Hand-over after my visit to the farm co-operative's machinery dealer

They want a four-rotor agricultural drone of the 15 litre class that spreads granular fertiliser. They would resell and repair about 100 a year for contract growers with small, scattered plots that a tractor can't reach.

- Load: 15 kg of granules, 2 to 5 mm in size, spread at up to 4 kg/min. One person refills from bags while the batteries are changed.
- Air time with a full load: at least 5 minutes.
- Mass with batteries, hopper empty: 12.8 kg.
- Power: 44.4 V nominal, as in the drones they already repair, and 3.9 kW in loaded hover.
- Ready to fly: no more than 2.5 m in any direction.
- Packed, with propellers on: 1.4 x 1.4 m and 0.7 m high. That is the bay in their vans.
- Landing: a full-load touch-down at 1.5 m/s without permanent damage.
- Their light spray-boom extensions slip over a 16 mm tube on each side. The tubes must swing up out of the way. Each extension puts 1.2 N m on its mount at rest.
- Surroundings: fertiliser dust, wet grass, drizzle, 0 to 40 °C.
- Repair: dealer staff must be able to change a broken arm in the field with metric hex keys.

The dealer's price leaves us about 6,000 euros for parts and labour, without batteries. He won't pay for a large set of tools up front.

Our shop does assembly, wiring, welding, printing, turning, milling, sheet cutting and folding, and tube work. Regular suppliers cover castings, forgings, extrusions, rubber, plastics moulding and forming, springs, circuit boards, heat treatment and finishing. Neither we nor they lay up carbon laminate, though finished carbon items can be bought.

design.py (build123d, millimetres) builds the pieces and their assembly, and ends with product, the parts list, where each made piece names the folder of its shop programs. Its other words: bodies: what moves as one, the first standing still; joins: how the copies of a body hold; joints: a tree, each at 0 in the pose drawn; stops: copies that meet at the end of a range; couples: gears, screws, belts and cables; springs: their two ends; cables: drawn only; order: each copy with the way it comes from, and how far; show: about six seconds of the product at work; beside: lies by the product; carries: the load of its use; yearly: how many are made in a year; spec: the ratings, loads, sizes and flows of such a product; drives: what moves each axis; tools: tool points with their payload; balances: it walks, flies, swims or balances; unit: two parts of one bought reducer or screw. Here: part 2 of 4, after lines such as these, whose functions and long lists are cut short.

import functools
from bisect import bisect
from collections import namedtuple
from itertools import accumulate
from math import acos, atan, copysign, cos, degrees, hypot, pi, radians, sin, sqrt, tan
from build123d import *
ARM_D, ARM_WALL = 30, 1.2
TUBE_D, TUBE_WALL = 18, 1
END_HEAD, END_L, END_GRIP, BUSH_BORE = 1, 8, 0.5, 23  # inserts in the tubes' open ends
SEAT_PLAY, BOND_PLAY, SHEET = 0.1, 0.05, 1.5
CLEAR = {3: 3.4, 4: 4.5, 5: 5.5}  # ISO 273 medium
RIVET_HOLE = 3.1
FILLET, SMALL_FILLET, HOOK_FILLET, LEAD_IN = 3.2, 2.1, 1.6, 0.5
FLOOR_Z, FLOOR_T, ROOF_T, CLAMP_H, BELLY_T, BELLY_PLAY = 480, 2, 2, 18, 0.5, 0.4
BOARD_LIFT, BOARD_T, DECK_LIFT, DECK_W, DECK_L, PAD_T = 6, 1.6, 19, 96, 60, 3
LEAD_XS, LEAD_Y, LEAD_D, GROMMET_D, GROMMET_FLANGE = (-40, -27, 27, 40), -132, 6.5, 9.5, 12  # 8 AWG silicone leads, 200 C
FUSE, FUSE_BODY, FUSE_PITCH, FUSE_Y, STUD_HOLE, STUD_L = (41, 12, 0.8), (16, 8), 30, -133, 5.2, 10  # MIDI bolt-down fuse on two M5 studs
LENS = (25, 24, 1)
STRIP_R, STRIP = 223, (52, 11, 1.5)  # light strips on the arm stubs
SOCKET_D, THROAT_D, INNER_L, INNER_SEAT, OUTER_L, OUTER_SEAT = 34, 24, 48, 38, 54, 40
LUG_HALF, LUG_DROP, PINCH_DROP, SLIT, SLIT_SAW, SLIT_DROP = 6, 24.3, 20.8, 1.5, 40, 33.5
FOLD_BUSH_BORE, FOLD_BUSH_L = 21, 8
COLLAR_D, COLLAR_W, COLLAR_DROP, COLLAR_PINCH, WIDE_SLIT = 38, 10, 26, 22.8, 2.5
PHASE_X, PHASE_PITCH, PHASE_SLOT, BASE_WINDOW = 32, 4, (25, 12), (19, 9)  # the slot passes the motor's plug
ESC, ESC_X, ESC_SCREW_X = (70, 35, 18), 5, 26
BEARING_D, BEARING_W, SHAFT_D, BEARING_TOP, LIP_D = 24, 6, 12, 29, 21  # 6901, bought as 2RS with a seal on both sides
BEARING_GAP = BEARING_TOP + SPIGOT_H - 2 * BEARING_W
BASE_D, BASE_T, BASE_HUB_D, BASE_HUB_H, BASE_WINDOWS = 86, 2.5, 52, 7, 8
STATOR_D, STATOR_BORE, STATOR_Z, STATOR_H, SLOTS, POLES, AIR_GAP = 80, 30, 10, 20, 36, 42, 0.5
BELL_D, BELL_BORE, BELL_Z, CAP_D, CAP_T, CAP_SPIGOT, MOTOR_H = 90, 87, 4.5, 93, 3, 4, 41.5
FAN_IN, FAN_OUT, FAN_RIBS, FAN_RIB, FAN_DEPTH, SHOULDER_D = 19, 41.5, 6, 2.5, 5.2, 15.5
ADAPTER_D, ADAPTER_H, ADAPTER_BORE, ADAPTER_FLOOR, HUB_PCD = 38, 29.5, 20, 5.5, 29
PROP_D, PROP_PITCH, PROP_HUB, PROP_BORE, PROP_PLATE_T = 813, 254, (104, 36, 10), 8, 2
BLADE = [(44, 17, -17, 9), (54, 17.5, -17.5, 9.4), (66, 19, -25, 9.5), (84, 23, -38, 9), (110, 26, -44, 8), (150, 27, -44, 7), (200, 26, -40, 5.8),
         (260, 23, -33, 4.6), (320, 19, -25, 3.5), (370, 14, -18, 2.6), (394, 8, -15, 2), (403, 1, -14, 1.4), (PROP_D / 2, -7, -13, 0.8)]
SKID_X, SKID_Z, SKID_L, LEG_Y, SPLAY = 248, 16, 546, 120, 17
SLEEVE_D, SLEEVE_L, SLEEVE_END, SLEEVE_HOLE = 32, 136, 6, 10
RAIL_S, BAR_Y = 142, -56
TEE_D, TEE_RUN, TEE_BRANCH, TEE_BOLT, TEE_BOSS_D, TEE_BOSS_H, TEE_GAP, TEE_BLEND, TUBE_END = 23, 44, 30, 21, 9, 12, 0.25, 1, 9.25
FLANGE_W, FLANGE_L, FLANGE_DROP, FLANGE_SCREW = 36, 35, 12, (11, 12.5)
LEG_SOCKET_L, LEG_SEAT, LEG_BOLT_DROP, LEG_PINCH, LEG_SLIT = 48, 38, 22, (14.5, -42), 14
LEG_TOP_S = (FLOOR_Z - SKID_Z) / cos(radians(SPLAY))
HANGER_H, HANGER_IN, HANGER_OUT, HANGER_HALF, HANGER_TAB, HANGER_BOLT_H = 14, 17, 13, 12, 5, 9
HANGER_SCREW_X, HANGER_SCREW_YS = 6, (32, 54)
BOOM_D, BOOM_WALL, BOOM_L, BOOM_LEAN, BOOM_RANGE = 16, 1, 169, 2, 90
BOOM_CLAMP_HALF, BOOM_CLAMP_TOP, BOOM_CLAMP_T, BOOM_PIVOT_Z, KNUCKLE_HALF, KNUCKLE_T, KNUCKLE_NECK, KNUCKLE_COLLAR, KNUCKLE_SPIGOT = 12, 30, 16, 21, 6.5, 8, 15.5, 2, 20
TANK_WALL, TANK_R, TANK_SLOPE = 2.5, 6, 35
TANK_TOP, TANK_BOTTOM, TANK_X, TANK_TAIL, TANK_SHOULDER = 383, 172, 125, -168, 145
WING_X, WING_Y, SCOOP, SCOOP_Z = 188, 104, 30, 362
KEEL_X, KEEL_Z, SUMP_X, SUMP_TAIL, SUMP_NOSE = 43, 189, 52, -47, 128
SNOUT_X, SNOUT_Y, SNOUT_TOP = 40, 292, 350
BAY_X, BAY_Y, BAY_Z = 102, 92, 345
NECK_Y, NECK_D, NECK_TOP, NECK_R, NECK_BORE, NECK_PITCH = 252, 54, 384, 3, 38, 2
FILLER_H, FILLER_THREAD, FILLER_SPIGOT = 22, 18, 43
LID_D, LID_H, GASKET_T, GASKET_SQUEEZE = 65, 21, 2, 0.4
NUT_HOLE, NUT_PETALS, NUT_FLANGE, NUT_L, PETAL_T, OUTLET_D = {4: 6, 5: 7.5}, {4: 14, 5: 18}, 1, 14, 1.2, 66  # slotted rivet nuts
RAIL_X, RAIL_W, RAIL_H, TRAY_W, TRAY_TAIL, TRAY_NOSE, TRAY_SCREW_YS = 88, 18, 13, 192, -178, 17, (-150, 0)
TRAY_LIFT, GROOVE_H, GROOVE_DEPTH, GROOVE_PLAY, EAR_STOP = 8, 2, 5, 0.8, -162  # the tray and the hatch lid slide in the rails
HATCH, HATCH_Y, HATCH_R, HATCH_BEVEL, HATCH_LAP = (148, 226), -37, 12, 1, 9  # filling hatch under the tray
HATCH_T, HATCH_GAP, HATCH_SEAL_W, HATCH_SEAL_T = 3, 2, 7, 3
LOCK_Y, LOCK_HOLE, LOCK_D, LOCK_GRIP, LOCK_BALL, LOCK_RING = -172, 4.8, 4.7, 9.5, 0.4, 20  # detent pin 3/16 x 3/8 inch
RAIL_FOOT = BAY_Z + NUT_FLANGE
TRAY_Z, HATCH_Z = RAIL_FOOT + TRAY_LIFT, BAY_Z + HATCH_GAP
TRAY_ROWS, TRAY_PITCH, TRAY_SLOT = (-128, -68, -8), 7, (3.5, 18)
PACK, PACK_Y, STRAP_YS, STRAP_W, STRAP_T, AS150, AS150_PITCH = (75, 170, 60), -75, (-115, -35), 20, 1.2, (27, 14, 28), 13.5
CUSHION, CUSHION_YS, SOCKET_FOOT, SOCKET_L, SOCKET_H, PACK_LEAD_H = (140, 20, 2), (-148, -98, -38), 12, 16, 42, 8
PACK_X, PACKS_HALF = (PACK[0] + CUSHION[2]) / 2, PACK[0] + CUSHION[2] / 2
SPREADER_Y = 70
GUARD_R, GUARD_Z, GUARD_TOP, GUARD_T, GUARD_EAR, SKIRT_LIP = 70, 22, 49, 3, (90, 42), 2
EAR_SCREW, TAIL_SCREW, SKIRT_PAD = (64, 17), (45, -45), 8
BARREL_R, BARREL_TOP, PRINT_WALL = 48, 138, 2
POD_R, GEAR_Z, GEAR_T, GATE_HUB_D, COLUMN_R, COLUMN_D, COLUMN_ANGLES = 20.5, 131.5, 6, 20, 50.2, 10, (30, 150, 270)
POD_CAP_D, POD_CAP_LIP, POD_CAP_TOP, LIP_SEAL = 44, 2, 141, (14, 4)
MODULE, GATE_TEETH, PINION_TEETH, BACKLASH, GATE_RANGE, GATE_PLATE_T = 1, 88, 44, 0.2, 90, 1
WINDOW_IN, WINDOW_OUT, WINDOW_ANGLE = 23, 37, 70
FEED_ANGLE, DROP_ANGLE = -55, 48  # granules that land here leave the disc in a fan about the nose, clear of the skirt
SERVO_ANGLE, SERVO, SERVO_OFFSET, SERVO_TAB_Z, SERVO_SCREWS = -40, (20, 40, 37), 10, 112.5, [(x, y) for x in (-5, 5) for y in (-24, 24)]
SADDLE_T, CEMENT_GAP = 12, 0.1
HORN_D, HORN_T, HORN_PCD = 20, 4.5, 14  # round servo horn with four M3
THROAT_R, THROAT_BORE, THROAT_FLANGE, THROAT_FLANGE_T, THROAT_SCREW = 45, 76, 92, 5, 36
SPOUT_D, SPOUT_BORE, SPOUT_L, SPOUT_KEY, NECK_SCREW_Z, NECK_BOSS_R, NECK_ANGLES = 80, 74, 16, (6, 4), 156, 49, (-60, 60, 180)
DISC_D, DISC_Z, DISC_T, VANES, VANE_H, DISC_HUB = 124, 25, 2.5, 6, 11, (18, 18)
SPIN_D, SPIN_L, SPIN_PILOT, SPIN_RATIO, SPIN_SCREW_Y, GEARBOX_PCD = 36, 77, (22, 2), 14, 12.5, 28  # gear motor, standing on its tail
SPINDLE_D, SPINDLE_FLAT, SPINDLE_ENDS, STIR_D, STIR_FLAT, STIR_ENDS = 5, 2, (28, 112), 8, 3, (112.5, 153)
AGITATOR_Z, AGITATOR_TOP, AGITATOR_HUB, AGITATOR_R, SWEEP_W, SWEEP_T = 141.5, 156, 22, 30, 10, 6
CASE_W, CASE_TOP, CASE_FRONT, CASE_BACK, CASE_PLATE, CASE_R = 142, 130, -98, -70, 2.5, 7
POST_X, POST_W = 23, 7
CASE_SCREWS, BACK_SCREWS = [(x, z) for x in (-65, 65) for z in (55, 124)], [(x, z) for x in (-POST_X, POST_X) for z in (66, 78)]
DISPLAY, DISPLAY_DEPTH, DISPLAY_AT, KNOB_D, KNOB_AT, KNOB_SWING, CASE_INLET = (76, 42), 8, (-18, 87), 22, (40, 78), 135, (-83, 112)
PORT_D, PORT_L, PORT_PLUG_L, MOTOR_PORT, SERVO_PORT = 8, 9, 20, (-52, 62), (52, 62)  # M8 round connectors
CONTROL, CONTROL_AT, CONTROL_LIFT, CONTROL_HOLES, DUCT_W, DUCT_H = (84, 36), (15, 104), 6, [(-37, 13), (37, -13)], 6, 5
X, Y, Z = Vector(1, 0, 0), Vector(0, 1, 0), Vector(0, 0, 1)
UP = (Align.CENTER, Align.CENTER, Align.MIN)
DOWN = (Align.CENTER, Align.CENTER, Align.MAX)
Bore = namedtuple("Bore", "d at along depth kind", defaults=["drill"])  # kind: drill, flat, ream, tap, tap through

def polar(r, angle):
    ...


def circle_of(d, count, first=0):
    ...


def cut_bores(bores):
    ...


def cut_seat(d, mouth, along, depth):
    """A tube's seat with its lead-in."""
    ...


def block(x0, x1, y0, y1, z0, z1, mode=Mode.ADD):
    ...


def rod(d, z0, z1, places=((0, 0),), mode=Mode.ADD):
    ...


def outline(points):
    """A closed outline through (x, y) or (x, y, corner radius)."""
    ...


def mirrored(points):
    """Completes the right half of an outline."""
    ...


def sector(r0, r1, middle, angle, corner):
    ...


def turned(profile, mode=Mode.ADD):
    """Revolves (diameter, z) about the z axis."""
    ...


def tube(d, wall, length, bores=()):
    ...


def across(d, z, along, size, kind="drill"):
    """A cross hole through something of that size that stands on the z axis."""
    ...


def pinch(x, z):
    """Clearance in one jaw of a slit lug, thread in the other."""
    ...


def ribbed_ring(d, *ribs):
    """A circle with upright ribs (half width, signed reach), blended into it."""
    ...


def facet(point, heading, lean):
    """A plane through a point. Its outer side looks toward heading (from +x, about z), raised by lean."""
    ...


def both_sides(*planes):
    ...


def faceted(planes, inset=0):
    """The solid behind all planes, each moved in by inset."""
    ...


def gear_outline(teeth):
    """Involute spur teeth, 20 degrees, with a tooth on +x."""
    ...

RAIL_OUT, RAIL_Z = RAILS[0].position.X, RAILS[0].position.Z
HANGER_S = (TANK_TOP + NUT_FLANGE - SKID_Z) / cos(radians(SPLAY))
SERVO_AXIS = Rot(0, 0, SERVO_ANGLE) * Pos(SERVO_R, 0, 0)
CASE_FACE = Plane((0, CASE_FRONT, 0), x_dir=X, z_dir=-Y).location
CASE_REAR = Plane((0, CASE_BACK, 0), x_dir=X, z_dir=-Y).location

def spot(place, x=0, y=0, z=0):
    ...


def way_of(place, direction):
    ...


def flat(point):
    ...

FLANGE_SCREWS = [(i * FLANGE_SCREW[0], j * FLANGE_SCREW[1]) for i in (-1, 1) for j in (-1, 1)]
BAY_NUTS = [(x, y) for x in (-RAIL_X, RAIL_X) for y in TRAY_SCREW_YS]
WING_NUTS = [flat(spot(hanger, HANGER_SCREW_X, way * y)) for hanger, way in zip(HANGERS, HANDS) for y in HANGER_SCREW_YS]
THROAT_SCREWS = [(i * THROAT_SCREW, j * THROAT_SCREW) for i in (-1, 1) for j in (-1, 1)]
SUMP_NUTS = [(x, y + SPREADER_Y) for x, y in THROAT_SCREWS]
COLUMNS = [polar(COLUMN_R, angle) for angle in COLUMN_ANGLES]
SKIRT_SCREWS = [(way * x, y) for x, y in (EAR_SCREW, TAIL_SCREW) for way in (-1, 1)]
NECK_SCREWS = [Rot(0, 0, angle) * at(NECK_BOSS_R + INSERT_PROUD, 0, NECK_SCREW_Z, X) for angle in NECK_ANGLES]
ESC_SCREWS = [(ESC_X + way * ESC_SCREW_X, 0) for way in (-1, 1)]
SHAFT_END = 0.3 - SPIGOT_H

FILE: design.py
SHAFT_PROFILE = [(SHAFT_D - 0.6, SHAFT_END), (SHAFT_D + 0.005, SHAFT_END + 0.8), (SHAFT_D + 0.005, MOTOR_H), (ADAPTER_BORE - 0.05, MOTOR_H), (ADAPTER_BORE - 0.05, MOTOR_H + 3)]
SHAFT_BORE = Bore(5, (0, 0, SHAFT_END), Z, 12, "tap")


def make_motor_shaft():
    """Ground to k5 for the bearings. Its head carries the thrust and pilots the adapter; the end screw draws cap, inner rings and spacer against it."""
    with BuildPart() as shaft:
        turned([(0, SHAFT_END), *SHAFT_PROFILE, (0, MOTOR_H + 3)])
        cut_bores([SHAFT_BORE])
    return shaft.part


OUTER_SPACER, INNER_SPACER = (BEARING_D - 0.1, LIP_D), (SHOULDER_D - 0.5, SHAFT_D + 0.2)


def make_outer_spacer():
    return tube(OUTER_SPACER[0], (OUTER_SPACER[0] - OUTER_SPACER[1]) / 2, BEARING_GAP)


def make_inner_spacer():
    return tube(INNER_SPACER[0], (INNER_SPACER[0] - INNER_SPACER[1]) / 2, BEARING_GAP)


PROP_SCREWS = circle_of(HUB_PCD, 4, 45)
ADAPTER_BORES = [*[b for x, y in circle_of(HUB_PCD, 4) for b in (Bore(6, (x, y, ADAPTER_H), -Z, ADAPTER_H - ADAPTER_FLOOR, "flat"), Bore(CLEAR[3], (x, y, ADAPTER_H), -Z, ADAPTER_H))],
                 *[Bore(4, (x, y, ADAPTER_H), -Z, 11, "tap") for x, y in PROP_SCREWS]]
ADAPTER_INSIDE = [(ADAPTER_BORE + 1, 0), (ADAPTER_BORE, LEAD_IN), (ADAPTER_BORE, ADAPTER_H)]


def make_adapter():
    with BuildPart() as adapter:
        turned([(ADAPTER_D, ADAPTER_H), (ADAPTER_D, LEAD_IN), (ADAPTER_D - 1, 0), *ADAPTER_INSIDE])
        cut_bores(ADAPTER_BORES)
    return adapter.part


def make_clamp_plate():
    with BuildPart() as plate:
        with BuildSketch():
            Circle(ADAPTER_D / 2)
            Circle(PROP_BORE / 2, mode=Mode.SUBTRACT)
            with Locations(*PROP_SCREWS):
                Circle(CLEAR[4] / 2, mode=Mode.SUBTRACT)
        extrude(amount=PROP_PLATE_T)
    return plate.part


# ================================================================ landing gear
LEG_L = LEG_TOP_S - LEG_SOCKET_L + LEG_SEAT - TUBE_END
LEG_BORES = [across(CLEAR[3], s - TUBE_END, along, TUBE_D) for s, along in
             ((TEE_BOLT, X), (RAIL_S, X), (HANGER_S + HANGER_BOLT_H / cos(radians(SPLAY)), Y), (LEG_TOP_S - LEG_BOLT_DROP, Y))]
SKID_BORES = [across(CLEAR[3], SKID_L / 2 + y, X, TUBE_D) for y in (-LEG_Y, LEG_Y)]
RAIL_L, BAR_L = 2 * (LEG_Y - TUBE_END), 2 * (RAIL_OUT - TUBE_END)
BOOM_BOLT_Y = (BOOM_CLAMP_T - KNUCKLE_T) / 2
RAIL_BORES = [*[across(CLEAR[3], RAIL_L / 2 + way * (LEG_Y - TEE_BOLT), Vector(*polar(1, -SPLAY)), TUBE_D) for way in (-1, 1)],
              *[across(CLEAR[3], RAIL_L / 2 + way * BAR_Y, Y, TUBE_D) for way in (-1, 1)], across(CLEAR[3], RAIL_L / 2 + BOOM_BOLT_Y, Vector(*polar(1, -BOOM_LEAN)), TUBE_D)]
BAR_BORES = [across(CLEAR[3], BAR_L / 2 + way * (RAIL_OUT - TEE_BOLT), X, TUBE_D) for way in (-1, 1)]
BOOM_BORES = [across(RIVET_HOLE, KNUCKLE_SPIGOT / 2, Y, BOOM_D)]


def make_leg():
    return tube(TUBE_D, TUBE_WALL, LEG_L, LEG_BORES)


def make_skid():
    return tube(TUBE_D, TUBE_WALL, SKID_L, SKID_BORES)


def make_side_rail():
    return tube(TUBE_D, TUBE_WALL, RAIL_L, RAIL_BORES)


def make_cross_bar():
    return tube(TUBE_D, TUBE_WALL, BAR_L, BAR_BORES)


def make_boom_stub():
    return tube(BOOM_D, BOOM_WALL, BOOM_L, BOOM_BORES)


def tee_tubes(d, run, branch):
    with BuildPart(mode=Mode.PRIVATE) as tubes:
        Cylinder(d / 2, run, rotation=(0, 90, 0))
        Cylinder(d / 2, branch, rotation=(-90, 0, 0), align=UP)
    return tubes.part


def make_tee_half():
    """Two halves and two bolts through the tubes make a tee."""
    ends = [facet((0, 0, TEE_GAP), 0, -90), facet((0, TEE_BRANCH, 0), 90, 1.5), *both_sides(facet((TEE_RUN / 2, 0, 0), 0, 1.5))]
    with BuildPart() as tee:
        add(tee_tubes(TEE_D, 2 * TEE_RUN, 2 * TEE_BRANCH))
        with Locations((0, 0), (0, TEE_BOLT)):
            Cone(TEE_BOSS_D / 2 + 1, TEE_BOSS_D / 2, TEE_BOSS_H, align=UP)
        add(faceted(ends), mode=Mode.INTERSECT)
        fillet([e for e in tee.edges().filter_by(GeomType.ELLIPSE) if abs(abs((e @ 0.5).X) - (e @ 0.5).Y) < 0.01], TEE_BLEND)
        fillet([e for e in tee.edges().filter_by(GeomType.BSPLINE) if min(hypot((e @ 0.5).X, (e @ 0.5).Y - y) for y in (0, TEE_BOLT)) < TEE_BOSS_D / 2 + 0.5], TEE_BLEND)
        add(tee_tubes(TUBE_D, 2 * TEE_RUN, 2 * TEE_BRANCH), mode=Mode.SUBTRACT)
        rod(CLEAR[3], 0, TEE_BOSS_H, [(0, 0), (0, TEE_BOLT)], Mode.SUBTRACT)
    return tee.part


SLEEVE_INSIDE = [(TUBE_D - 0.4, 0), (TUBE_D - 0.4, SLEEVE_L - SLEEVE_END), (SLEEVE_HOLE, SLEEVE_L - SLEEVE_END), (SLEEVE_HOLE, SLEEVE_L)]


def make_skid_sleeve():
    with BuildPart() as sleeve:
        turned([*SLEEVE_INSIDE, (SLEEVE_D, SLEEVE_L), (SLEEVE_D, 0)])
        fillet(sleeve.edges().filter_by(GeomType.CIRCLE).group_by(SortBy.RADIUS)[-1], 4)
    return sleeve.part


SOCKET_FACE = Rot(0, SPLAY, 0)
LEG_SOCKET_TAPS = [Bore(4, spot(SOCKET_FACE, x, y), way_of(SOCKET_FACE, -Z), (spot(SOCKET_FACE, x).Z + FLANGE_DROP + 0.7) / cos(radians(SPLAY)), "tap through") for x, y in FLANGE_SCREWS]
LEG_SOCKET_BORES = [across(CLEAR[3], -LEG_BOLT_DROP, -Y, TEE_D), *pinch(*LEG_PINCH)]


def make_leg_socket():
    """Its axis is the leg's; the flange is a wedge that sets the splay."""
    with BuildPart() as socket:
        with BuildSketch(Plane.XY.offset(-FLANGE_DROP)):
            RectangleRounded(FLANGE_W, FLANGE_L, 4)
        extrude(amount=2 * FLANGE_DROP)
        split(bisect_by=Plane(SOCKET_FACE), keep=Keep.BOTTOM)
        cut_bores(LEG_SOCKET_TAPS)
        extrude(Pos(0, 0, -LEG_SOCKET_L) * Rot(0, 0, -90) * ribbed_ring(TEE_D, (LUG_HALF, FLANGE_W / 2)), LEG_SOCKET_L - FLANGE_DROP)
        cut_seat(TUBE_D + SEAT_PLAY, (0, 0, -LEG_SOCKET_L), Z, LEG_SEAT)
        rod(TUBE_D - 4, -LEG_SOCKET_L, FLANGE_DROP, mode=Mode.SUBTRACT)
        block(0, FLANGE_W, -WIDE_SLIT / 2, WIDE_SLIT / 2, -LEG_SOCKET_L, LEG_SLIT - LEG_SOCKET_L, Mode.SUBTRACT)
        cut_bores(LEG_SOCKET_BORES)
    return socket.part


HANGER_BOLT_X = -HANGER_BOLT_H * tan(radians(SPLAY))


def hanger_bores(hand):
    return [*[Bore(CLEAR[5], (HANGER_SCREW_X, hand * y, HANGER_TAB), -Z, HANGER_TAB) for y in HANGER_SCREW_YS],
            Bore(CLEAR[3], (HANGER_BOLT_X, -hand * HANGER_HALF, HANGER_BOLT_H), Y * hand, 2 * HANGER_HALF)]


HANGER_BORE = Bore(TUBE_D + SEAT_PLAY, spot(Rot(0, -SPLAY, 0), z=HANGER_H + 5), way_of(Rot(0, -SPLAY, 0), -Z), HANGER_H + 9)


def make_right_hanger():
    """Bolted through a leg; its tab carries the tank's wing by two screws."""
    x, y = HANGER_SCREW_X, HANGER_SCREW_YS[-1]
    with BuildPart() as hanger:
        extrude(outline([(HANGER_OUT, -HANGER_HALF, 9), (HANGER_OUT, y + 7, 6.5), (x - 7, y + 7, 6.5), (x - 7, HANGER_HALF, FILLET), (-HANGER_IN, HANGER_HALF, 9), (-HANGER_IN, -HANGER_HALF, 9)]), HANGER_H)
        block(-HANGER_IN, HANGER_OUT, HANGER_HALF, 2 * y, HANGER_TAB, HANGER_H, Mode.SUBTRACT)
        cut_bores([HANGER_BORE, *hanger_bores(1)])
    return hanger.part


def make_left_hanger():
    with BuildPart() as hanger:
        add(make_right_hanger())
        mirror(about=Plane.XZ, mode=Mode.REPLACE)
    return hanger.part


BOOM_PIVOT = Bore(5.1, (0, -KNUCKLE_T / 2, 0), Y, KNUCKLE_T)
BOOM_CLAMP_BORES = [Bore(5.1, (0, -KNUCKLE_T / 2, BOOM_PIVOT_Z), Y, BOOM_CLAMP_T), Bore(CLEAR[3], (BOOM_CLAMP_HALF, BOOM_BOLT_Y, 0), -X, 2 * BOOM_CLAMP_HALF)]


def make_boom_clamp():
    """Bonded and bolted to the side rail. The two walls of its step stop the boom, up and out."""
    half, far = BOOM_CLAMP_HALF, 2 * BOOM_CLAMP_TOP
    with BuildPart() as clamp:
        extrude(Plane.XZ.offset(KNUCKLE_T / 2) * outline(mirrored([(half, -half, 8), (half, BOOM_CLAMP_TOP, 3)])), -BOOM_CLAMP_T)
        step = outline([(-KNUCKLE_HALF, BOOM_PIVOT_Z - KNUCKLE_HALF, FILLET), (far, BOOM_PIVOT_Z - KNUCKLE_HALF), (far, far), (-KNUCKLE_HALF, far)])
        extrude(Plane.XZ * step, KNUCKLE_T / 2, both=True, mode=Mode.SUBTRACT)
        cut_seat(TUBE_D + SEAT_PLAY, (0, -KNUCKLE_T / 2, 0), Y, BOOM_CLAMP_T)
        cut_bores(BOOM_CLAMP_BORES)
    return clamp.part


KNUCKLE_SEAT = KNUCKLE_NECK + KNUCKLE_COLLAR
KNUCKLE_PLUG = BOOM_D - 2 * BOOM_WALL - SEAT_PLAY
KNUCKLE_PROFILE = [(KNUCKLE_PLUG - 1, KNUCKLE_SEAT + KNUCKLE_SPIGOT), (KNUCKLE_PLUG, KNUCKLE_SEAT + KNUCKLE_SPIGOT - 0.5), (KNUCKLE_PLUG, KNUCKLE_SEAT), (BOOM_D, KNUCKLE_SEAT), (BOOM_D, 0.3 - KNUCKLE_HALF)]
KNUCKLE_RIVET = across(RIVET_HOLE, KNUCKLE_SEAT + KNUCKLE_SPIGOT / 2, Y, KNUCKLE_PLUG)


def make_boom_knuckle():
    low = KNUCKLE_PROFILE[-1][1]
    with BuildPart() as knuckle:
        extrude(Plane.XZ * outline(mirrored([(KNUCKLE_HALF, low, KNUCKLE_HALF - 0.1), (KNUCKLE_HALF, KNUCKLE_NECK, FILLET), (BOOM_D, KNUCKLE_NECK), (BOOM_D, KNUCKLE_SEAT)])), KNUCKLE_T / 2, both=True)
        rod(BOOM_D, low, KNUCKLE_NECK, mode=Mode.INTERSECT)
        turned([(0, KNUCKLE_PROFILE[0][1]), *KNUCKLE_PROFILE[:-1], (BOOM_D, KNUCKLE_NECK), (0, KNUCKLE_NECK)])
        cut_bores([BOOM_PIVOT, KNUCKLE_RIVET])
    return knuckle.part


# ================================================================ tank and battery tray
@functools.cache
def tank_body(inset=0):
    """Holds 16.3 L. Granules are loaded through the hatch in the floor of the battery bay; the filler at the nose tops up the snout."""
    under = TANK_SLOPE - 90
    ramp = facet((0, SUMP_NOSE, TANK_BOTTOM), 90, under)
    sump = [facet((0, 0, TANK_BOTTOM), 0, -90), ramp, facet((0, SUMP_TAIL, TANK_BOTTOM), -90, under), *both_sides(facet((SUMP_X, 0, TANK_BOTTOM), 0, under))]
    top, tail = facet((0, 0, TANK_TOP), 0, 90), facet((0, TANK_TAIL, 0), -90, 0)
    with BuildPart(mode=Mode.PRIVATE) as body:
        add(faceted([*sump, top, tail, facet((0, TANK_SHOULDER, 0), 90, 0), *both_sides(facet((TANK_X, 0, 0), 0, 0))]))
        add(faceted([*sump, top, facet((0, WING_Y, 0), 90, 0), facet((0, -WING_Y, 0), -90, 0), *both_sides(facet((WING_X, 0, 0), 0, 0))]))
        add(faceted([tail, facet((0, SUMP_TAIL, 0), 90, 0), facet((0, 0, BAY_Z - 40), 0, 90), facet((0, TANK_TAIL, KEEL_Z), -90, -90), *both_sides(facet((KEEL_X, 0, 0), 0, 0))]))
        add(faceted([ramp, facet((0, SUMP_NOSE + 10, 0), -90, 0), facet((0, SNOUT_Y, 0), 90, 0), facet((0, 0, SNOUT_TOP), 0, 90), *both_sides(facet((SNOUT_X, 0, 0), 0, 0))]))
        add(faceted([facet((0, 0, BAY_Z), 0, -90), facet((0, BAY_Y, 0), 90, 0), *both_sides(facet((BAY_X, 0, 0), 0, 0))]), mode=Mode.SUBTRACT)
        for i, j, heading in ((1, 1, 225), (-1, 1, 315), (-1, -1, 45), (1, -1, 135)):  # the wings' corners are scooped out under their ears
            add(faceted([facet((i * (WING_X - SCOOP), j * WING_Y, 0), heading, 0), facet((i * WING_X, j * WING_Y, SCOOP_Z), heading, 45), facet((i * (TANK_X + 15), 0, 0), 90 + 90 * i, 0)]), mode=Mode.SUBTRACT)
        fillet(body.edges(), TANK_R)
        if inset:
            offset(amount=-inset)
        with BuildPart(Plane((0, NECK_Y, SNOUT_TOP - 10))) as neck:
            Cylinder(NECK_D / 2 - inset, NECK_TOP - SNOUT_TOP + 10 - inset, align=UP)
            fillet(neck.edges().sort_by(Axis.Z)[-1], NECK_R - inset)
        fillet([e for e in body.edges().filter_by(GeomType.CIRCLE) if (e.arc_center - Vector(0, NECK_Y, SNOUT_TOP - inset)).length < 0.01], NECK_R + inset)
    return body.part


TANK_BORES = [*[Bore(NUT_HOLE[d], (x, y, z), way, 2 * TANK_WALL) for d, nuts, z, way in ((4, BAY_NUTS, BAY_Z, -Z), (5, WING_NUTS, TANK_TOP, -Z), (4, SUMP_NUTS, TANK_BOTTOM, Z)) for x, y in nuts],
              Bore(FILLER_SPIGOT, (0, NECK_Y, NECK_TOP), -Z, 2 * TANK_WALL, "flat"), Bore(OUTLET_D, (0, SPREADER_Y, TANK_BOTTOM), Z, 2 * TANK_WALL, "flat")]


def hatch_outline(grow=0):
    with BuildSketch(mode=Mode.PRIVATE) as sketch:
        with Locations((0, HATCH_Y)):
            RectangleRounded(HATCH[0] + 2 * grow, HATCH[1] + 2 * grow, HATCH_R + grow)
    return sketch.sketch


def make_tank():
    """The hatch's edge is bevelled, so the lid's seal rides over it."""
    with BuildPart() as tank:
        add(tank_body())
        add(tank_body(TANK_WALL), mode=Mode.SUBTRACT)
        extrude(Plane.XY.offset(BAY_Z) * hatch_outline(), -2 * TANK_WALL, mode=Mode.SUBTRACT)
        chamfer(tank.edges(Select.LAST).group_by(Axis.Z)[-1], HATCH_BEVEL)
        cut_bores(TANK_BORES)
    return tank.part


FILLER_PROFILE = [(NECK_D - 3, FILLER_H), (NECK_D, FILLER_H - 1.5), (NECK_D, 0), (FILLER_SPIGOT - 0.05, 0), (FILLER_SPIGOT - 0.05, -TANK_WALL)]


def make_filler():
    with BuildPart() as filler:
        turned([(NECK_BORE, FILLER_H), *FILLER_PROFILE, (NECK_BORE, -TANK_WALL)])
    return filler.part


def make_cap_gasket():
    return tube(NECK_D - 1, (NECK_D - 1 - NECK_BORE) / 2 + 2, GASKET_T)


TRAY_RAIL_BORES = [*[Bore(CLEAR[4], (0, y, RAIL_H), -Z, RAIL_H) for y in TRAY_SCREW_YS], Bore(LOCK_HOLE, (0, LOCK_Y, RAIL_H), -Z, RAIL_H)]
RAIL_TAIL, RAIL_WEB, REBATE_H = TRAY_TAIL - 3, RAIL_W - 2 * GROOVE_DEPTH, HATCH_Z + HATCH_T - RAIL_FOOT


def make_tray_rail():
    """A rebate for the hatch lid and a groove for the tray, on both sides so that it serves left and right. At the tail both run right across, for the ears."""
    with BuildPart() as rail:
        block(-RAIL_W / 2, RAIL_W / 2, RAIL_TAIL, TRAY_NOSE, 0, RAIL_H)
        for z, height in ((0, REBATE_H), (TRAY_LIFT, GROOVE_H)):
            way = outline(mirrored([(RAIL_W / 2, RAIL_TAIL), (RAIL_W / 2, TRAY_NOSE), (RAIL_WEB / 2, TRAY_NOSE), (RAIL_WEB / 2, EAR_STOP)]))
            extrude(Plane.XY.offset(z) * way, height, mode=Mode.SUBTRACT)
        cut_bores(TRAY_RAIL_BORES)
    return rail.part


def slide_outline(nose):
    """Drawn out toward the tail by its finger hole. Its ears stop on the rails' webs and take the lock pin."""
    half = RAIL_X - RAIL_WEB / 2 - GROOVE_PLAY
    with BuildSketch(mode=Mode.PRIVATE) as sketch:
        add(outline(mirrored([(TRAY_W / 2, TRAY_TAIL, 3), (TRAY_W / 2, EAR_STOP, 1), (half, EAR_STOP, 0.7), (half, nose, 3)])))
        with Locations((0, TRAY_TAIL + 11)):
            SlotOverall(26, 14, mode=Mode.SUBTRACT)
        with Locations((-RAIL_X, LOCK_Y), (RAIL_X, LOCK_Y)):
            Circle(CLEAR[5] / 2, mode=Mode.SUBTRACT)
    return sketch.sketch


def make_hatch_lid():
    """To refill: unplug the packs, pull the lock pin, and draw out the tray with its packs and then this lid."""
    with BuildPart() as lid:
        extrude(slide_outline(HATCH_Y + HATCH[1] / 2 + HATCH_LAP), HATCH_T)
    return lid.part


def make_hatch_seal():
    """Soft EPDM foam, stuck under the lid and drawn free: the rails leave it two thirds of its thickness."""
    with BuildPart() as seal:
        with BuildSketch():
            add(hatch_outline(HATCH_BEVEL + HATCH_SEAL_W))
            add(hatch_outline(HATCH_BEVEL), mode=Mode.SUBTRACT)
        extrude(amount=HATCH_SEAL_T)
    return seal.part


def make_tray():
    columns = [TRAY_PITCH * (k - 9.5) for k in range(20) if k not in (7, 12)]
    with BuildPart() as tray:
        with BuildSketch():
            add(slide_outline(TRAY_NOSE))
            with Locations(*[(x, y) for x in columns for y in TRAY_ROWS]):
                SlotOverall(*TRAY_SLOT[::-1], rotation=90, mode=Mode.SUBTRACT)
            with Locations(*[(way * (PACKS_HALF + STRAP_T / 2), y) for way in (-1, 1) for y in STRAP_YS]):
                SlotOverall(STRAP_W + 4, 3, rotation=90, mode=Mode.SUBTRACT)
        extrude(amount=SHEET)
    return tray.part


def make_cushion():
    with BuildPart() as cushion:
        with BuildSketch():
            RectangleRounded(*CUSHION[:2], 3)
        extrude(amount=CUSHION[2])
    return cushion.part


# ================================================================ spreader
THROAT_Z, SPOUT_TOP = BARREL_TOP + GATE_PLATE_T, TANK_BOTTOM - NUT_FLANGE
THROAT_TOP, SPIN_TOP = SPOUT_TOP - THROAT_FLANGE_T, GUARD_TOP + SPIN_L
INSERT_HOLE, PILOT, PRINT_PLAY = {3: 4, 4: 5}, 2.3, 0.3

def neck_bores(d):
    return [Bore(d, screw.position, way_of(screw, -Z), NECK_BOSS_R - SPOUT_BORE / 2 + 1) for screw in NECK_SCREWS]


def make_spout():
    """Stays on the tank. The whole spreader slides over it, clocked by a key, and comes off again by three side screws."""
    end, (key_w, key_h) = THROAT_TOP - SPOUT_L, SPOUT_KEY
    with BuildPart() as spout:
        with BuildSketch(Plane.XY.offset(THROAT_TOP)):
            RectangleRounded(THROAT_FLANGE, THROAT_FLANGE, 10)
        extrude(amount=THROAT_FLANGE_T)
        turned([(0, end), (SPOUT_D - 2, end), (SPOUT_D, end + 1), (SPOUT_D, THROAT_TOP), (0, THROAT_TOP)])
        block(0, THROAT_R, -key_w / 2, key_w / 2, THROAT_TOP - key_h, THROAT_TOP)
        turned([(0, end), (SPOUT_BORE, end), (SPOUT_BORE, THROAT_TOP), (OUTLET_D + 2, SPOUT_TOP), (0, SPOUT_TOP)], Mode.SUBTRACT)
        rod(CLEAR[4], THROAT_TOP, SPOUT_TOP, THROAT_SCREWS, Mode.SUBTRACT)
        cut_bores(neck_bores(CLEAR[4]))
    return spout.part


def make_throat():
    """The top of the spreader's stack; the agitator turns in it."""
    seat, floor, (key_w, key_h) = SPOUT_D + 2 * PRINT_PLAY, THROAT_TOP - SPOUT_L - 0.5, SPOUT_KEY
    with BuildPart() as throat:
        rod(2 * THROAT_R, THROAT_Z, THROAT_TOP)
        for angle in COLUMN_ANGLES:
            lug = outline([(THROAT_R - 2, THROAT_Z), (COLUMN_R + 5, THROAT_Z), (COLUMN_R + 5, THROAT_Z + 14), (THROAT_R - 2, THROAT_TOP)])
            extrude(Rot(0, 0, angle) * (Plane.XZ * lug), COLUMN_D / 2, both=True)
        with Locations((0, 0, THROAT_Z)):
            with PolarLocations(NECK_BOSS_R, len(NECK_ANGLES), NECK_ANGLES[0]):
                Box(8, COLUMN_D, NECK_SCREW_Z + COLUMN_D / 2 - THROAT_Z, align=(Align.MAX, Align.CENTER, Align.MIN))
        turned([(0, THROAT_Z), (THROAT_BORE, THROAT_Z), (THROAT_BORE, floor), (seat, floor), (seat, THROAT_TOP - 1), (seat + 2, THROAT_TOP), (0, THROAT_TOP)], Mode.SUBTRACT)
        block(0, THROAT_R + 1, -key_w / 2 - PRINT_PLAY, key_w / 2 + PRINT_PLAY, THROAT_TOP - key_h - 0.5, THROAT_TOP, Mode.SUBTRACT)
        rod(INSERT_HOLE[4], THROAT_Z, THROAT_Z + 11, COLUMNS, Mode.SUBTRACT)
        cut_bores(neck_bores(INSERT_HOLE[4]))
    return throat.part


def make_throat_seal():
    """Foam ring, drawn free: the rivet nuts' flanges leave it two thirds of its thickness."""
    return tube(OUTLET_D + 20, 8, 1.5)


def gate_plate_outline():
    with BuildSketch(mode=Mode.PRIVATE) as sketch:
        Circle(BARREL_R)
        with Locations(*COLUMNS):
            Circle(COLUMN_D / 2)
        fillet([v for v in sketch.vertices() if abs(hypot(v.X, v.Y) - BARREL_R) < 1e-4 and min(hypot(v.X - x, v.Y - y) for x, y in COLUMNS) < COLUMN_D], 3)
    return sketch.sketch


def make_gate_plate():
    with BuildPart() as plate:
        with BuildSketch():
            add(gate_plate_outline())
            Circle(GATE_HUB_D / 2 + 0.2, mode=Mode.SUBTRACT)
            add(sector(WINDOW_IN, WINDOW_OUT, FEED_ANGLE, WINDOW_ANGLE, 2), mode=Mode.SUBTRACT)
            with Locations(*COLUMNS):
                Circle(CLEAR[4] / 2, mode=Mode.SUBTRACT)
        extrude(amount=GATE_PLATE_T)
    return plate.part


def make_gate():
    with BuildPart() as gate:
        with BuildSketch():
            add(gear_outline(GATE_TEETH))
            Circle(GATE_HUB_D / 2 + 0.2, mode=Mode.SUBTRACT)
            add(sector(WINDOW_IN, WINDOW_OUT, FEED_ANGLE - GATE_RANGE, WINDOW_ANGLE, 2), mode=Mode.SUBTRACT)
        extrude(amount=GEAR_T)
    return gate.part


HORN_SCREWS = circle_of(HORN_PCD, 4)
PINION_BORES = [Bore(6, (0, 0, GEAR_T), -Z, GEAR_T), *[Bore(3.2, (x, y, GEAR_T), -Z, GEAR_T) for x, y in HORN_SCREWS]]


def make_pinion():
    with BuildPart() as pinion:
        extrude(gear_outline(PINION_TEETH), GEAR_T)
        cut_bores(PINION_BORES)
    return pinion.part


CONTROL_SCREWS = [(CONTROL_AT[0] + x, CONTROL_AT[1] + z) for x, z in CONTROL_HOLES]
PLATE_BACK, SHELF_WALL = CASE_BACK + CASE_PLATE, -SERVO[0] / 2 - PRINT_PLAY


def make_barrel():
    """A tube that the three long screws centre and clamp, notched for the pinion and for the motor's leads."""
    with BuildPart() as barrel:
        add(Pos(0, 0, GUARD_TOP) * tube(2 * BARREL_R, PRINT_WALL, BARREL_TOP - GUARD_TOP))
        rod(MODULE * PINION_TEETH + 4, GEAR_Z - 0.5, BARREL_TOP, [flat(SERVO_AXIS.position)], Mode.SUBTRACT)
        block(-BARREL_R - 1, 0, -DUCT_W / 2, DUCT_W / 2, GUARD_TOP, GUARD_TOP + DUCT_H, Mode.SUBTRACT)
    return barrel.part


CARRIER_SCREWS = [*[(x, PLATE_BACK + 10) for x in (-POST_X, POST_X)], flat(spot(SERVO_AXIS, SHELF_WALL - POST_W / 2, 22))]
POD_SCREW = (-30, 9)


def make_carrier():
    """Stands on the guard, with two posts for the control case, and a saddle that is solvent-cemented to the barrel.
    The saddle's shelf is open at the side: the servo is lowered with its lead outside the pier, and pushed home."""
    wall, back = SHELF_WALL, SHELF_WALL - SADDLE_T
    with BuildPart() as carrier:
        block(-POST_X, POST_X, PLATE_BACK, -COLUMN_R - 4, GUARD_TOP, GUARD_TOP + 5)
        for x0, x1 in ((-POST_X - POST_W / 2, POST_W / 2 - POST_X), (POST_X - POST_W / 2, POST_X + POST_W)):
            block(x0, x1, PLATE_BACK, 4 - BARREL_R, GUARD_TOP, BACK_SCREWS[-1][1] + 6)
        with BuildPart():
            shelf = outline([(back, GUARD_TOP), (wall, GUARD_TOP), (wall, SERVO_TAB_Z - 27), (-wall, SERVO_TAB_Z - 6), (-wall, SERVO_TAB_Z), (back, SERVO_TAB_Z)])
            extrude(SERVO_AXIS * Pos(0, SERVO_OFFSET, 0) * (Plane.XZ * shelf), SERVO[1] / 2 + 8, both=True)
            with BuildSketch(Plane(SERVO_AXIS * Pos(-SADDLE_T / 2, SERVO_OFFSET, GUARD_TOP))):
                RectangleRounded(SADDLE_T - 2 * wall, SERVO[1] + 16, 2)
            extrude(amount=SERVO_TAB_Z - GUARD_TOP, mode=Mode.INTERSECT)
        rod(2 * (BARREL_R + CEMENT_GAP), GUARD_TOP, SERVO_TAB_Z, mode=Mode.SUBTRACT)
        with Locations(SERVO_AXIS * Pos(0, SERVO_OFFSET, SERVO_TAB_Z)):
            Box(-2 * wall, SERVO[1] + 2 * PRINT_PLAY, SERVO[2], align=DOWN, mode=Mode.SUBTRACT)
            with Locations(*SERVO_SCREWS):
                Cylinder(PILOT / 2, 9, align=DOWN, mode=Mode.SUBTRACT)
        rod(PILOT, GUARD_TOP, GUARD_TOP + 12, CARRIER_SCREWS, Mode.SUBTRACT)
        cut_bores([Bore(PILOT, (x, PLATE_BACK, z), Y, 12) for x, z in BACK_SCREWS])
    return carrier.part


def funnel(grow, spread):
    """From under the gate's window down to the guard's."""
    with BuildPart(mode=Mode.PRIVATE) as solid:
        for z, r0, r1, angle in ((GUARD_TOP, WINDOW_IN, WINDOW_OUT, DROP_ANGLE), (GEAR_Z - 0.5, POD_R + 0.5, WINDOW_OUT + 2, WINDOW_ANGLE + 10)):
            with BuildSketch(Plane.XY.offset(z)):
                add(sector(POD_R - 1 if grow else r0, r1 + grow, FEED_ANGLE, angle + spread, 2))
        loft()
    return solid.part


def make_motor_pod():
    """Shields the motor, and leads the granules to one place on the disc. It is set down over the motor's leads, which lie in its duct."""
    rim, half = SPIN_TOP - PRINT_PLAY, DUCT_W / 2
    with BuildPart() as pod:
        add(funnel(PRINT_WALL, 12))
        rod(POD_CAP_D + 1, rim - POD_CAP_LIP - 0.5, GEAR_Z, mode=Mode.SUBTRACT)
        rod(2 * POD_R, GUARD_TOP, rim)
        block(PRINT_WALL + 1 - BARREL_R, 0, -half - PRINT_WALL, half + PRINT_WALL, GUARD_TOP, GUARD_TOP + DUCT_H + half + PRINT_WALL)
        rod(10, GUARD_TOP, GUARD_TOP + 14, [POD_SCREW])
        add(funnel(0, 0), mode=Mode.SUBTRACT)
        rod(SPIN_D + 2 * PRINT_PLAY, GUARD_TOP, rim, mode=Mode.SUBTRACT)
        extrude(Pos(0, 0, GUARD_TOP) * (Plane.YZ * outline([(-half, 0), (half, 0), (half, DUCT_H), (0, DUCT_H + half), (-half, DUCT_H)])), -BARREL_R, mode=Mode.SUBTRACT)
        rod(PILOT, GUARD_TOP, GUARD_TOP + 12, [POD_SCREW], Mode.SUBTRACT)
    return pod.part


POD_CAP_Z, POD_CAP_SEAT, SEAL_Z, POD_CAP_BORE = SPIN_TOP - POD_CAP_LIP, GEAR_Z - 2.2, POD_CAP_TOP - LIP_SEAL[1], STIR_D + 1
POD_CAP_OUTSIDE = [(GATE_HUB_D - 1, POD_CAP_TOP), (GATE_HUB_D, POD_CAP_TOP - LEAD_IN), (GATE_HUB_D, GEAR_Z), (POD_CAP_D, GEAR_Z), (POD_CAP_D, POD_CAP_Z)]
POD_CAP_UPPER = [(LIP_SEAL[0] + 1, POD_CAP_TOP), (LIP_SEAL[0], POD_CAP_TOP - LEAD_IN), (LIP_SEAL[0], SEAL_Z), (POD_CAP_BORE, SEAL_Z)]
POD_CAP_LOWER = [(2 * (POD_R + PRINT_PLAY), POD_CAP_Z), (2 * (POD_R + PRINT_PLAY), SPIN_TOP), (SPIN_PILOT[0] + SEAT_PLAY, SPIN_TOP),
                 (SPIN_PILOT[0] + SEAT_PLAY, SPIN_TOP + SPIN_PILOT[1] + 0.2), (POD_CAP_BORE, SPIN_TOP + SPIN_PILOT[1] + 0.2)]
GEARBOX_SCREWS = circle_of(GEARBOX_PCD, 2)
POD_CAP_BORES = [b for x, y in GEARBOX_SCREWS for b in (Bore(6.2, (x, y, GEAR_Z), -Z, GEAR_Z - POD_CAP_SEAT, "flat"), Bore(CLEAR[3], (x, y, GEAR_Z), -Z, GEAR_Z - SPIN_TOP))]


def make_pod_cap():
    """Screwed on the gearbox, with a drip lip over the pod. The gate turns on its boss, which holds the shaft's lip seal above the hopper's floor."""
    with BuildPart() as cap:
        turned([*POD_CAP_OUTSIDE, *POD_CAP_LOWER, *POD_CAP_UPPER[::-1]])
        cut_bores(POD_CAP_BORES)
    return cap.part


def make_case_back():
    with BuildPart() as back:
        with BuildSketch(Plane(CASE_REAR)):
            with Locations((0, (GUARD_TOP + CASE_TOP) / 2)):
                RectangleRounded(CASE_W, CASE_TOP - GUARD_TOP, CASE_R)
        extrude(amount=-CASE_PLATE)
        with Locations(CASE_REAR):
            with Locations(*CONTROL_SCREWS):
                Cylinder(3.5, CONTROL_LIFT, align=UP)
        cut_bores([*[Bore(CLEAR[3], (x, PLATE_BACK, z), -Y, CASE_PLATE) for x, z in CASE_SCREWS + BACK_SCREWS],
                   *[Bore(PORT_D + PRINT_PLAY, (x, PLATE_BACK, z), -Y, CASE_PLATE) for x, z in (MOTOR_PORT, SERVO_PORT)],
                   *[Bore(PILOT, (x, PLATE_BACK, z), -Y, CASE_PLATE + CONTROL_LIFT) for x, z in CONTROL_SCREWS]])
    return back.part


def make_case():
    middle, height, depth = (GUARD_TOP + CASE_TOP) / 2, CASE_TOP - GUARD_TOP, CASE_BACK - CASE_FRONT
    with BuildPart() as case:
        with BuildSketch(Plane(CASE_REAR)):
            with Locations((0, middle)):
                RectangleRounded(CASE_W, height, CASE_R)
        extrude(amount=depth)
        chamfer(case.faces().sort_by(Axis.Y)[0].edges(), 0.8)
        with BuildSketch(Plane(CASE_REAR)):
            with Locations((0, middle)):
                Rectangle(CASE_W - 2 * PRINT_WALL, height - 2 * PRINT_WALL)
            with Locations(*[(x + copysign(2, x), z + copysign(2, z - middle)) for x, z in CASE_SCREWS]):
                RectangleRounded(13, 13, 2, mode=Mode.SUBTRACT)
        extrude(amount=depth - PRINT_WALL, mode=Mode.SUBTRACT)
        with Locations(CASE_FACE * Pos(*DISPLAY_AT)):
            Box(DISPLAY[0] - 4.6, DISPLAY[1] - 3.6, PRINT_WALL, align=DOWN, mode=Mode.SUBTRACT)
        cut_bores([*[Bore(PILOT, (x, CASE_BACK, z), -Y, 12) for x, z in CASE_SCREWS], Bore(7.3, (KNOB_AT[0], CASE_FRONT, KNOB_AT[1]), Y, PRINT_WALL),
                   Bore(PORT_D + PRINT_PLAY, (-CASE_W / 2, *CASE_INLET), X, PRINT_WALL)])
    return case.part


def make_control_board():
    with BuildPart() as board:
        with BuildSketch():
            RectangleRounded(*CONTROL, 2)
            with Locations(*CONTROL_HOLES):
                Circle(1.6, mode=Mode.SUBTRACT)
        extrude(amount=BOARD_T)
    return board.part


def make_guard():
    """The spreader's floor, and the disc's roof."""
    ear_x, ear_y = GUARD_EAR
    with BuildPart() as guard:
        with BuildSketch():
            Circle(GUARD_R)
            add(outline(mirrored([(GUARD_R - 6, -20), (ear_x, ear_y - 12, 6), (ear_x - 8, ear_y + 4, 6)])))
            add(sector(WINDOW_IN - 0.5, WINDOW_OUT + 0.5, FEED_ANGLE, DROP_ANGLE + 2, 2), mode=Mode.SUBTRACT)
            Circle(6.7, mode=Mode.SUBTRACT)
            with Locations(*COLUMNS, *SKIRT_SCREWS):
                Circle(CLEAR[4] / 2, mode=Mode.SUBTRACT)
            with Locations((0, -SPIN_SCREW_Y), (0, SPIN_SCREW_Y), POD_SCREW, *CARRIER_SCREWS):
                Circle(CLEAR[3] / 2, mode=Mode.SUBTRACT)
        extrude(amount=GUARD_T)
    return guard.part


GUARD_UNDER = GUARD_TOP - GUARD_T


def make_guard_skirt():
    """Keeps stray granules off the tail. It hangs under the guard by four pads that lie above the vanes."""
    root, tip, (x, y) = (GUARD_R - 6, -20), (GUARD_EAR[0] - 4, GUARD_EAR[1] - 20), EAR_SCREW
    with BuildPart() as skirt:
        extrude(Pos(0, 0, GUARD_Z) * outline(mirrored([root, tip])), GUARD_UNDER - GUARD_Z)
        lip = 2 * (GUARD_R + SKIRT_LIP)
        turned([(0, GUARD_Z), (lip, GUARD_Z), (lip, GUARD_Z + 1), (2 * GUARD_R, GUARD_Z + 1.5 + SKIRT_LIP), (2 * GUARD_R, GUARD_UNDER), (0, GUARD_UNDER)])
        with BuildSketch(Plane.XY.offset(GUARD_Z)):
            Circle(GUARD_R - PRINT_WALL)
            add(outline(mirrored([(root[0] - 2.3, root[1]), (tip[0] - 2.3, tip[1]), (GUARD_EAR[0], lip)])))
        extrude(amount=GUARD_UNDER - GUARD_Z, mode=Mode.SUBTRACT)
        with BuildSketch(Plane.XY.offset(GUARD_UNDER)):
            add(outline([(x - 5.5, tip[1], 5), (tip[0] - 1, tip[1]), ((root[0] + tip[0]) / 2 - 1, (root[1] + tip[1]) / 2), (x - 5.5, y - 5, 5)]))
            with Locations(TAIL_SCREW):
                Circle(5.5)
            mirror(about=Plane.YZ)
        extrude(amount=-SKIRT_PAD)
        rod(INSERT_HOLE[4], GUARD_UNDER - SKIRT_PAD, GUARD_UNDER, SKIRT_SCREWS, Mode.SUBTRACT)
    return skirt.part


def cut_spindle_seat(d, flat_at, z0, z1, screw_z, reach):
    """A bore with a flat, and an insert for the set screw that bears on it."""
    with BuildSketch(Plane.XY.offset(z0), mode=Mode.PRIVATE) as seat:
        Circle(d / 2 + 0.1)
        with Locations((0, flat_at + 0.1)):
            Rectangle(d, 2, align=(Align.CENTER, Align.MIN), mode=Mode.SUBTRACT)
    extrude(seat.sketch, z1 - z0, mode=Mode.SUBTRACT)
    cut_bores([Bore(INSERT_HOLE[3], (0, reach, screw_z), -Y, 6), Bore(3.2, (0, reach, screw_z), -Y, reach)])


DISC_TOP = DISC_Z + DISC_HUB[1]
SET_SCREWS = [(SPINDLE_FLAT, DISC_TOP - 6), (STIR_FLAT, AGITATOR_Z + 5)]


def make_disc():
    with BuildPart() as disc:
        rod(DISC_D, DISC_Z, DISC_Z + DISC_T)
        rod(DISC_HUB[0], DISC_Z, DISC_TOP)
        with Locations((0, 0, DISC_Z)):
            with PolarLocations(DISC_D / 4, VANES):
                Box(DISC_D / 2 - 2, PRINT_WALL, VANE_H, align=UP)
        cut_spindle_seat(SPINDLE_D, SPINDLE_FLAT, SPINDLE_ENDS[0], DISC_TOP, SET_SCREWS[0][1], DISC_HUB[0] / 2)
    return disc.part


def make_agitator():
    """Turns at 86 rpm. Its bar passes 11 over the gate plate and 7 inside the spout, so no granule wedges; its hub roofs the seal."""
    with BuildPart() as agitator:
        rod(AGITATOR_HUB, AGITATOR_Z, AGITATOR_TOP)
        with BuildSketch(Plane.XY.offset(AGITATOR_TOP)):
            SlotOverall(2 * AGITATOR_R, SWEEP_W)
        extrude(amount=-SWEEP_T)
        cut_spindle_seat(STIR_D, STIR_FLAT, AGITATOR_Z, STIR_ENDS[1], SET_SCREWS[1][1], AGITATOR_HUB / 2)
    return agitator.part


# ================================================================ bought parts
@functools.cache
def make_cap_screw(d, length):
    """ISO 4762."""
    head, key = {3: (5.5, 2.5), 4: (7, 3), 5: (8.5, 4)}[d]
    with BuildPart() as screw:
        rod(d, -length, 0)
        rod(head, 0, d)
        with BuildSketch(Plane.XY.offset(d)):
            RegularPolygon(key / 2, 6, major_radius=False)
        extrude(amount=-0.55 * d, mode=Mode.SUBTRACT)
    return screw.part


@functools.cache
def make_button_screw(d, length):
    """ISO 7380."""
    head, key = {3: (5.7, 2), 4: (7.6, 2.5), 5: (9.5, 3)}[d]
    with BuildPart() as screw:
        turned([(0, -length), (d, -length), (d, 0), (head, 0), (head, 0.1 * d), (0.8 * head, 0.35 * d), (0.45 * head, 0.55 * d), (0, 0.55 * d)])
        with BuildSketch(Plane.XY.offset(0.55 * d)):
            RegularPolygon(key / 2, 6, major_radius=False)
        extrude(amount=-0.35 * d, mode=Mode.SUBTRACT)
    return screw.part


@functools.cache
def make_tapping_screw(length):
    with BuildPart() as screw:
        turned([(0, -length), (0.6, -length), (2.9, 2.3 - length), (2.9, 0), (5.5, 0), (5.5, 1.4), (3.6, 2.4), (0, 2.4)])
    return screw.part


@functools.cache
def make_lock_nut(d):
    """ISO 10511."""
    flats, body, height = {3: (5.5, 2.4, 4), 5: (8, 4.7, 6.2)}[d]
    with BuildPart() as nut:
        with BuildSketch():
            RegularPolygon(flats / 2, 6, major_radius=False)
        extrude(amount=body)
        rod(flats - 0.4, body, height)
        rod(d, 0, height, mode=Mode.SUBTRACT)
    return nut.part


@functools.cache
def make_turned(*profile):
    """Washers, pins, rivets, inserts, rings and the like, by their (diameter, z)."""
    with BuildPart() as part:
        turned(list(profile))
    return part.part


def make_ring(bore, d, height, z=0):
    return make_turned((bore, z), (d, z), (d, z + height), (bore, z + height))


def make_rivet(grip):
    return make_turned((0, 1.8), (3.4, 1.3), (5.25, 0), (3, 0), (3, -grip), (5.25, -grip), (3.4, -grip - 1.3), (0, -grip - 1.8))


BLIND_GRIP = 3.5


def make_blind_rivet():
    """ISO 15983, as set."""
    return make_turned((1.8, 1.1), (4.4, 0.8), (6.3, 0), (3, 0), (3, -BLIND_GRIP), (4.4, -BLIND_GRIP), (4.4, -BLIND_GRIP - 1.4), (2.6, -BLIND_GRIP - 2.6), (0, -BLIND_GRIP - 2.6), (0, -1), (1.8, -1))


def make_rivet_nut(d):
    """As set: its petals spread the load under the tank's wall, and its thread begins beyond them."""
    body, petals, under = NUT_HOLE[d], NUT_PETALS[d], -TANK_WALL - PETAL_T
    return make_turned((d, NUT_FLANGE), (1.5 * body, NUT_FLANGE), (1.5 * body, 0), (body, 0), (body, -TANK_WALL), (petals, -TANK_WALL), (petals, under), (body, under), (body, -NUT_L), (d, -NUT_L))


def make_stub_bush():
    """A rubber insert, drawn free, that guards the wires from the tube's edge and from the tip of its screw."""
    inside = ARM_D - 2 * ARM_WALL + END_GRIP
    return make_turned((BUSH_BORE, END_HEAD), (ARM_D - 1, END_HEAD), (ARM_D, END_HEAD / 2), (ARM_D, 0), (inside, 0), (inside, -END_L), (BUSH_BORE, -END_L))


@functools.cache
def make_fold_bush():
    """The wires slide over its round lip as the arm folds."""
    with BuildPart() as bush:
        add(make_ring(FOLD_BUSH_BORE, THROAT_D - BOND_PLAY, FOLD_BUSH_L))
        fillet(bush.edges().filter_by(GeomType.CIRCLE).group_by(SortBy.RADIUS)[0], 1.2)
    return bush.part


def make_grommet():
    bore, flange = LEAD_D + 0.1, GROMMET_FLANGE
    return make_turned((bore, -1.5), (flange, -1.5), (flange, 0), (GROMMET_D, 0), (GROMMET_D, FLOOR_T), (flange, FLOOR_T), (flange, FLOOR_T + 1.5), (bore, FLOOR_T + 1.5))


def make_oval_grommet():
    with BuildPart() as grommet:
        for grow, z, height, mode in ((2, -1, 1, Mode.ADD), (0, 0, BASE_T, Mode.ADD), (2, BASE_T, 1, Mode.ADD), (-4, -1, BASE_T + 2, Mode.SUBTRACT)):
            with BuildSketch(Plane.XY.offset(z)):
                SlotOverall(BASE_WINDOW[0] + grow, BASE_WINDOW[1] + grow, rotation=90)
            extrude(amount=height, mode=mode)
    return grommet.part


def make_light_strip():
    length, width, thickness = STRIP
    with BuildPart() as strip:
        add(tube(ARM_D + 2 * thickness, thickness, length))
        block(-width / 2, width / 2, 0, ARM_D, 0, length, Mode.INTERSECT)
    return strip.part


TOOTH_W, YOKE_R, COIL = 2.2, 26.5, (27.5, 37.5, 4.2, 2.4)  # coil: inner and outer radius, width, overhang


def make_stator():
    with BuildPart() as stator:
        with BuildSketch():
            Circle(YOKE_R)
            with PolarLocations(YOKE_R - 6.5, 12):
                Circle(3, mode=Mode.SUBTRACT)
            with PolarLocations(0, SLOTS):
                add(outline([(x, way * y) for way in (1, -1) for x, y in ((YOKE_R - 1, TOOTH_W / 2), (COIL[1] + 0.5, TOOTH_W / 2), (COIL[1] + 1.3, 2.7), (STATOR_D / 2 - 0.1, 2.7))[::way]]))
            Circle(STATOR_BORE / 2, mode=Mode.SUBTRACT)
        extrude(amount=STATOR_H)
    return stator.part


def make_winding():
    inner, outer, width, overhang = COIL
    with BuildPart() as winding:
        with PolarLocations((inner + outer) / 2, SLOTS):
            with Locations((0, 0, STATOR_H / 2)):
                Box(outer - inner, width, STATOR_H + 2 * overhang)
                Box(outer - inner, TOOTH_W, STATOR_H, mode=Mode.SUBTRACT)
        add(make_ring(2 * PHASE_X - 3, 2 * PHASE_X + 3, 1.5, -overhang - 0.5))
    return winding.part


def make_magnet_ring():
    with BuildPart() as ring:
        add(make_ring(BELL_BORE - 1, BELL_BORE - 0.1, STATOR_H))
        with PolarLocations(STATOR_D / 2 + AIR_GAP, POLES):
            Box((BELL_BORE - STATOR_D) / 2 - AIR_GAP - 0.3, 5, STATOR_H, align=(Align.MIN, Align.CENTER, Align.MIN))
    return ring.part


def even_rows(rows, count):
    """Rows at even steps along the outline, on straight lines between the given ones: a loft through uneven sections bulges."""
    run = [0, *accumulate(hypot(b[0] - a[0], 2 * (b[1] - a[1])) for a, b in zip(rows, rows[1:]))]
    spots = [(min(bisect(run, s := run[-1] * k / count), len(rows) - 1) - 1, s) for k in range(count + 1)]
    return [[a + (b - a) * (s - run[i]) / (run[i + 1] - run[i]) for a, b in zip(rows[i], rows[i + 1])] for i, s in spots]


def blade_section(r, lead, trail, thickness):
    """Square-shouldered at the hub, a cambered aerofoil at the helix angle further out."""
    foil = min(max((r - PROP_HUB[0] / 2 - 2) / 30, 0), 1)
    angle, points = foil * atan(PROP_PITCH / (2 * pi * r)), []
    for k in range(16):
        u, side = (1 - cos(k * pi / 8)) / 2, 1 if k < 8 else -1
        wing = 2.6 * sqrt(u) * (1 - u) + 0.12 * sqrt(u * (1 - u))
        height = thickness / 2 * side * (foil * wing + (1 - foil) * abs(sin(k * pi / 8)) ** 0.35) + foil * 0.14 * (lead - trail) * u * (1 - u)
        y = lead + (trail - lead) * u
        points.append((r, y, PROP_HUB[2] / 2 + y * tan(angle) + height))
    return Wire([Edge.make_spline(points, periodic=True, parameters=list(range(17)))])


@functools.cache
def make_anticlockwise_propeller():
    blade = Solid.make_loft([blade_section(*row) for row in even_rows(BLADE, 28)])
    with BuildPart() as propeller:
        Box(*PROP_HUB, align=UP)
        fillet(propeller.edges().filter_by(Axis.X), 1.5)
        with PolarLocations(0, 2):
            add(blade)
        rod(PROP_BORE, 0, PROP_HUB[2], mode=Mode.SUBTRACT)
        rod(4.2, 0, PROP_HUB[2], PROP_SCREWS, Mode.SUBTRACT)
    return propeller.part


def make_clockwise_propeller():
    with BuildPart() as propeller:
        add(make_anticlockwise_propeller())
        mirror(about=Plane.XZ, mode=Mode.REPLACE)
    return propeller.part


def make_module(size, ports=()):
    """A cased electronic unit, with a recessed port (x, y, outward direction, width) wherever leads plug in."""
    with BuildPart() as module:
        with BuildSketch():
            RectangleRounded(size[0], size[1], 3)
        extrude(amount=size[2])
        chamfer(module.edges().group_by(Axis.Z)[-1], 1)
        for x, y, turn, width in ports:
            with Locations(Pos(x, y, size[2] / 2) * Rot(0, 0, turn)):
                Box(2, width, min(size[2] / 2, 8), mode=Mode.SUBTRACT)
    return module.part


def make_lens():
    with BuildPart() as lens:
        with BuildSketch():
            RectangleRounded(*LENS[:2], 2)
        extrude(amount=LENS[2])
    return lens.part


def make_speed_controller():
    with BuildPart() as controller:
        add(make_module(ESC))
        with Locations((-6, 0, ESC[2])):
            with GridLocations(0, 4, 1, 7):
                Box(ESC[0] - 22, 2, 4, align=DOWN, mode=Mode.SUBTRACT)
        rod(3, 0, 6, [(x - ESC_X, y) for x, y in ESC_SCREWS], Mode.SUBTRACT)
    return controller.part


def make_socket(size, nose):
    """The half of an XT or AS connector whose keyed nose enters the other; it mates along z."""
    with BuildPart() as socket:
        Box(*size, align=DOWN)
        extrude(xt_nose(size, 0), nose)
    return socket.part


def xt_nose(size, play):
    x, y = size[0] / 2 - 1.1 + play, size[1] / 2 - 1.1 + play
    return outline([(-x, -y), (x - 2, -y), (x, 2 - y), (x, y - 2), (x - 2, y), (-x, y)])


def make_plug(size, nose):
    with BuildPart() as plug:
        Box(*size, align=UP)
        extrude(xt_nose(size, -0.015), nose, mode=Mode.SUBTRACT)
    return plug.part


def make_fuse():
    with BuildPart() as fuse:
        with BuildSketch():
            SlotOverall(*FUSE[:2])
            with GridLocations(FUSE_PITCH, 0, 2, 1):
                Circle(CLEAR[5] / 2, mode=Mode.SUBTRACT)
        extrude(amount=FUSE[2])
        Box(FUSE_BODY[0], FUSE[1], FUSE_BODY[1], align=UP)
    return fuse.part


def make_fuse_stud():
    return make_turned((0, -1.2), (9, -1.2), (9, 0), (5, 0), (5, STUD_L), (0, STUD_L))


def make_pack():
    with BuildPart() as pack:
        Box(*PACK, align=UP)
        fillet(pack.edges(), 3)
    return pack.part
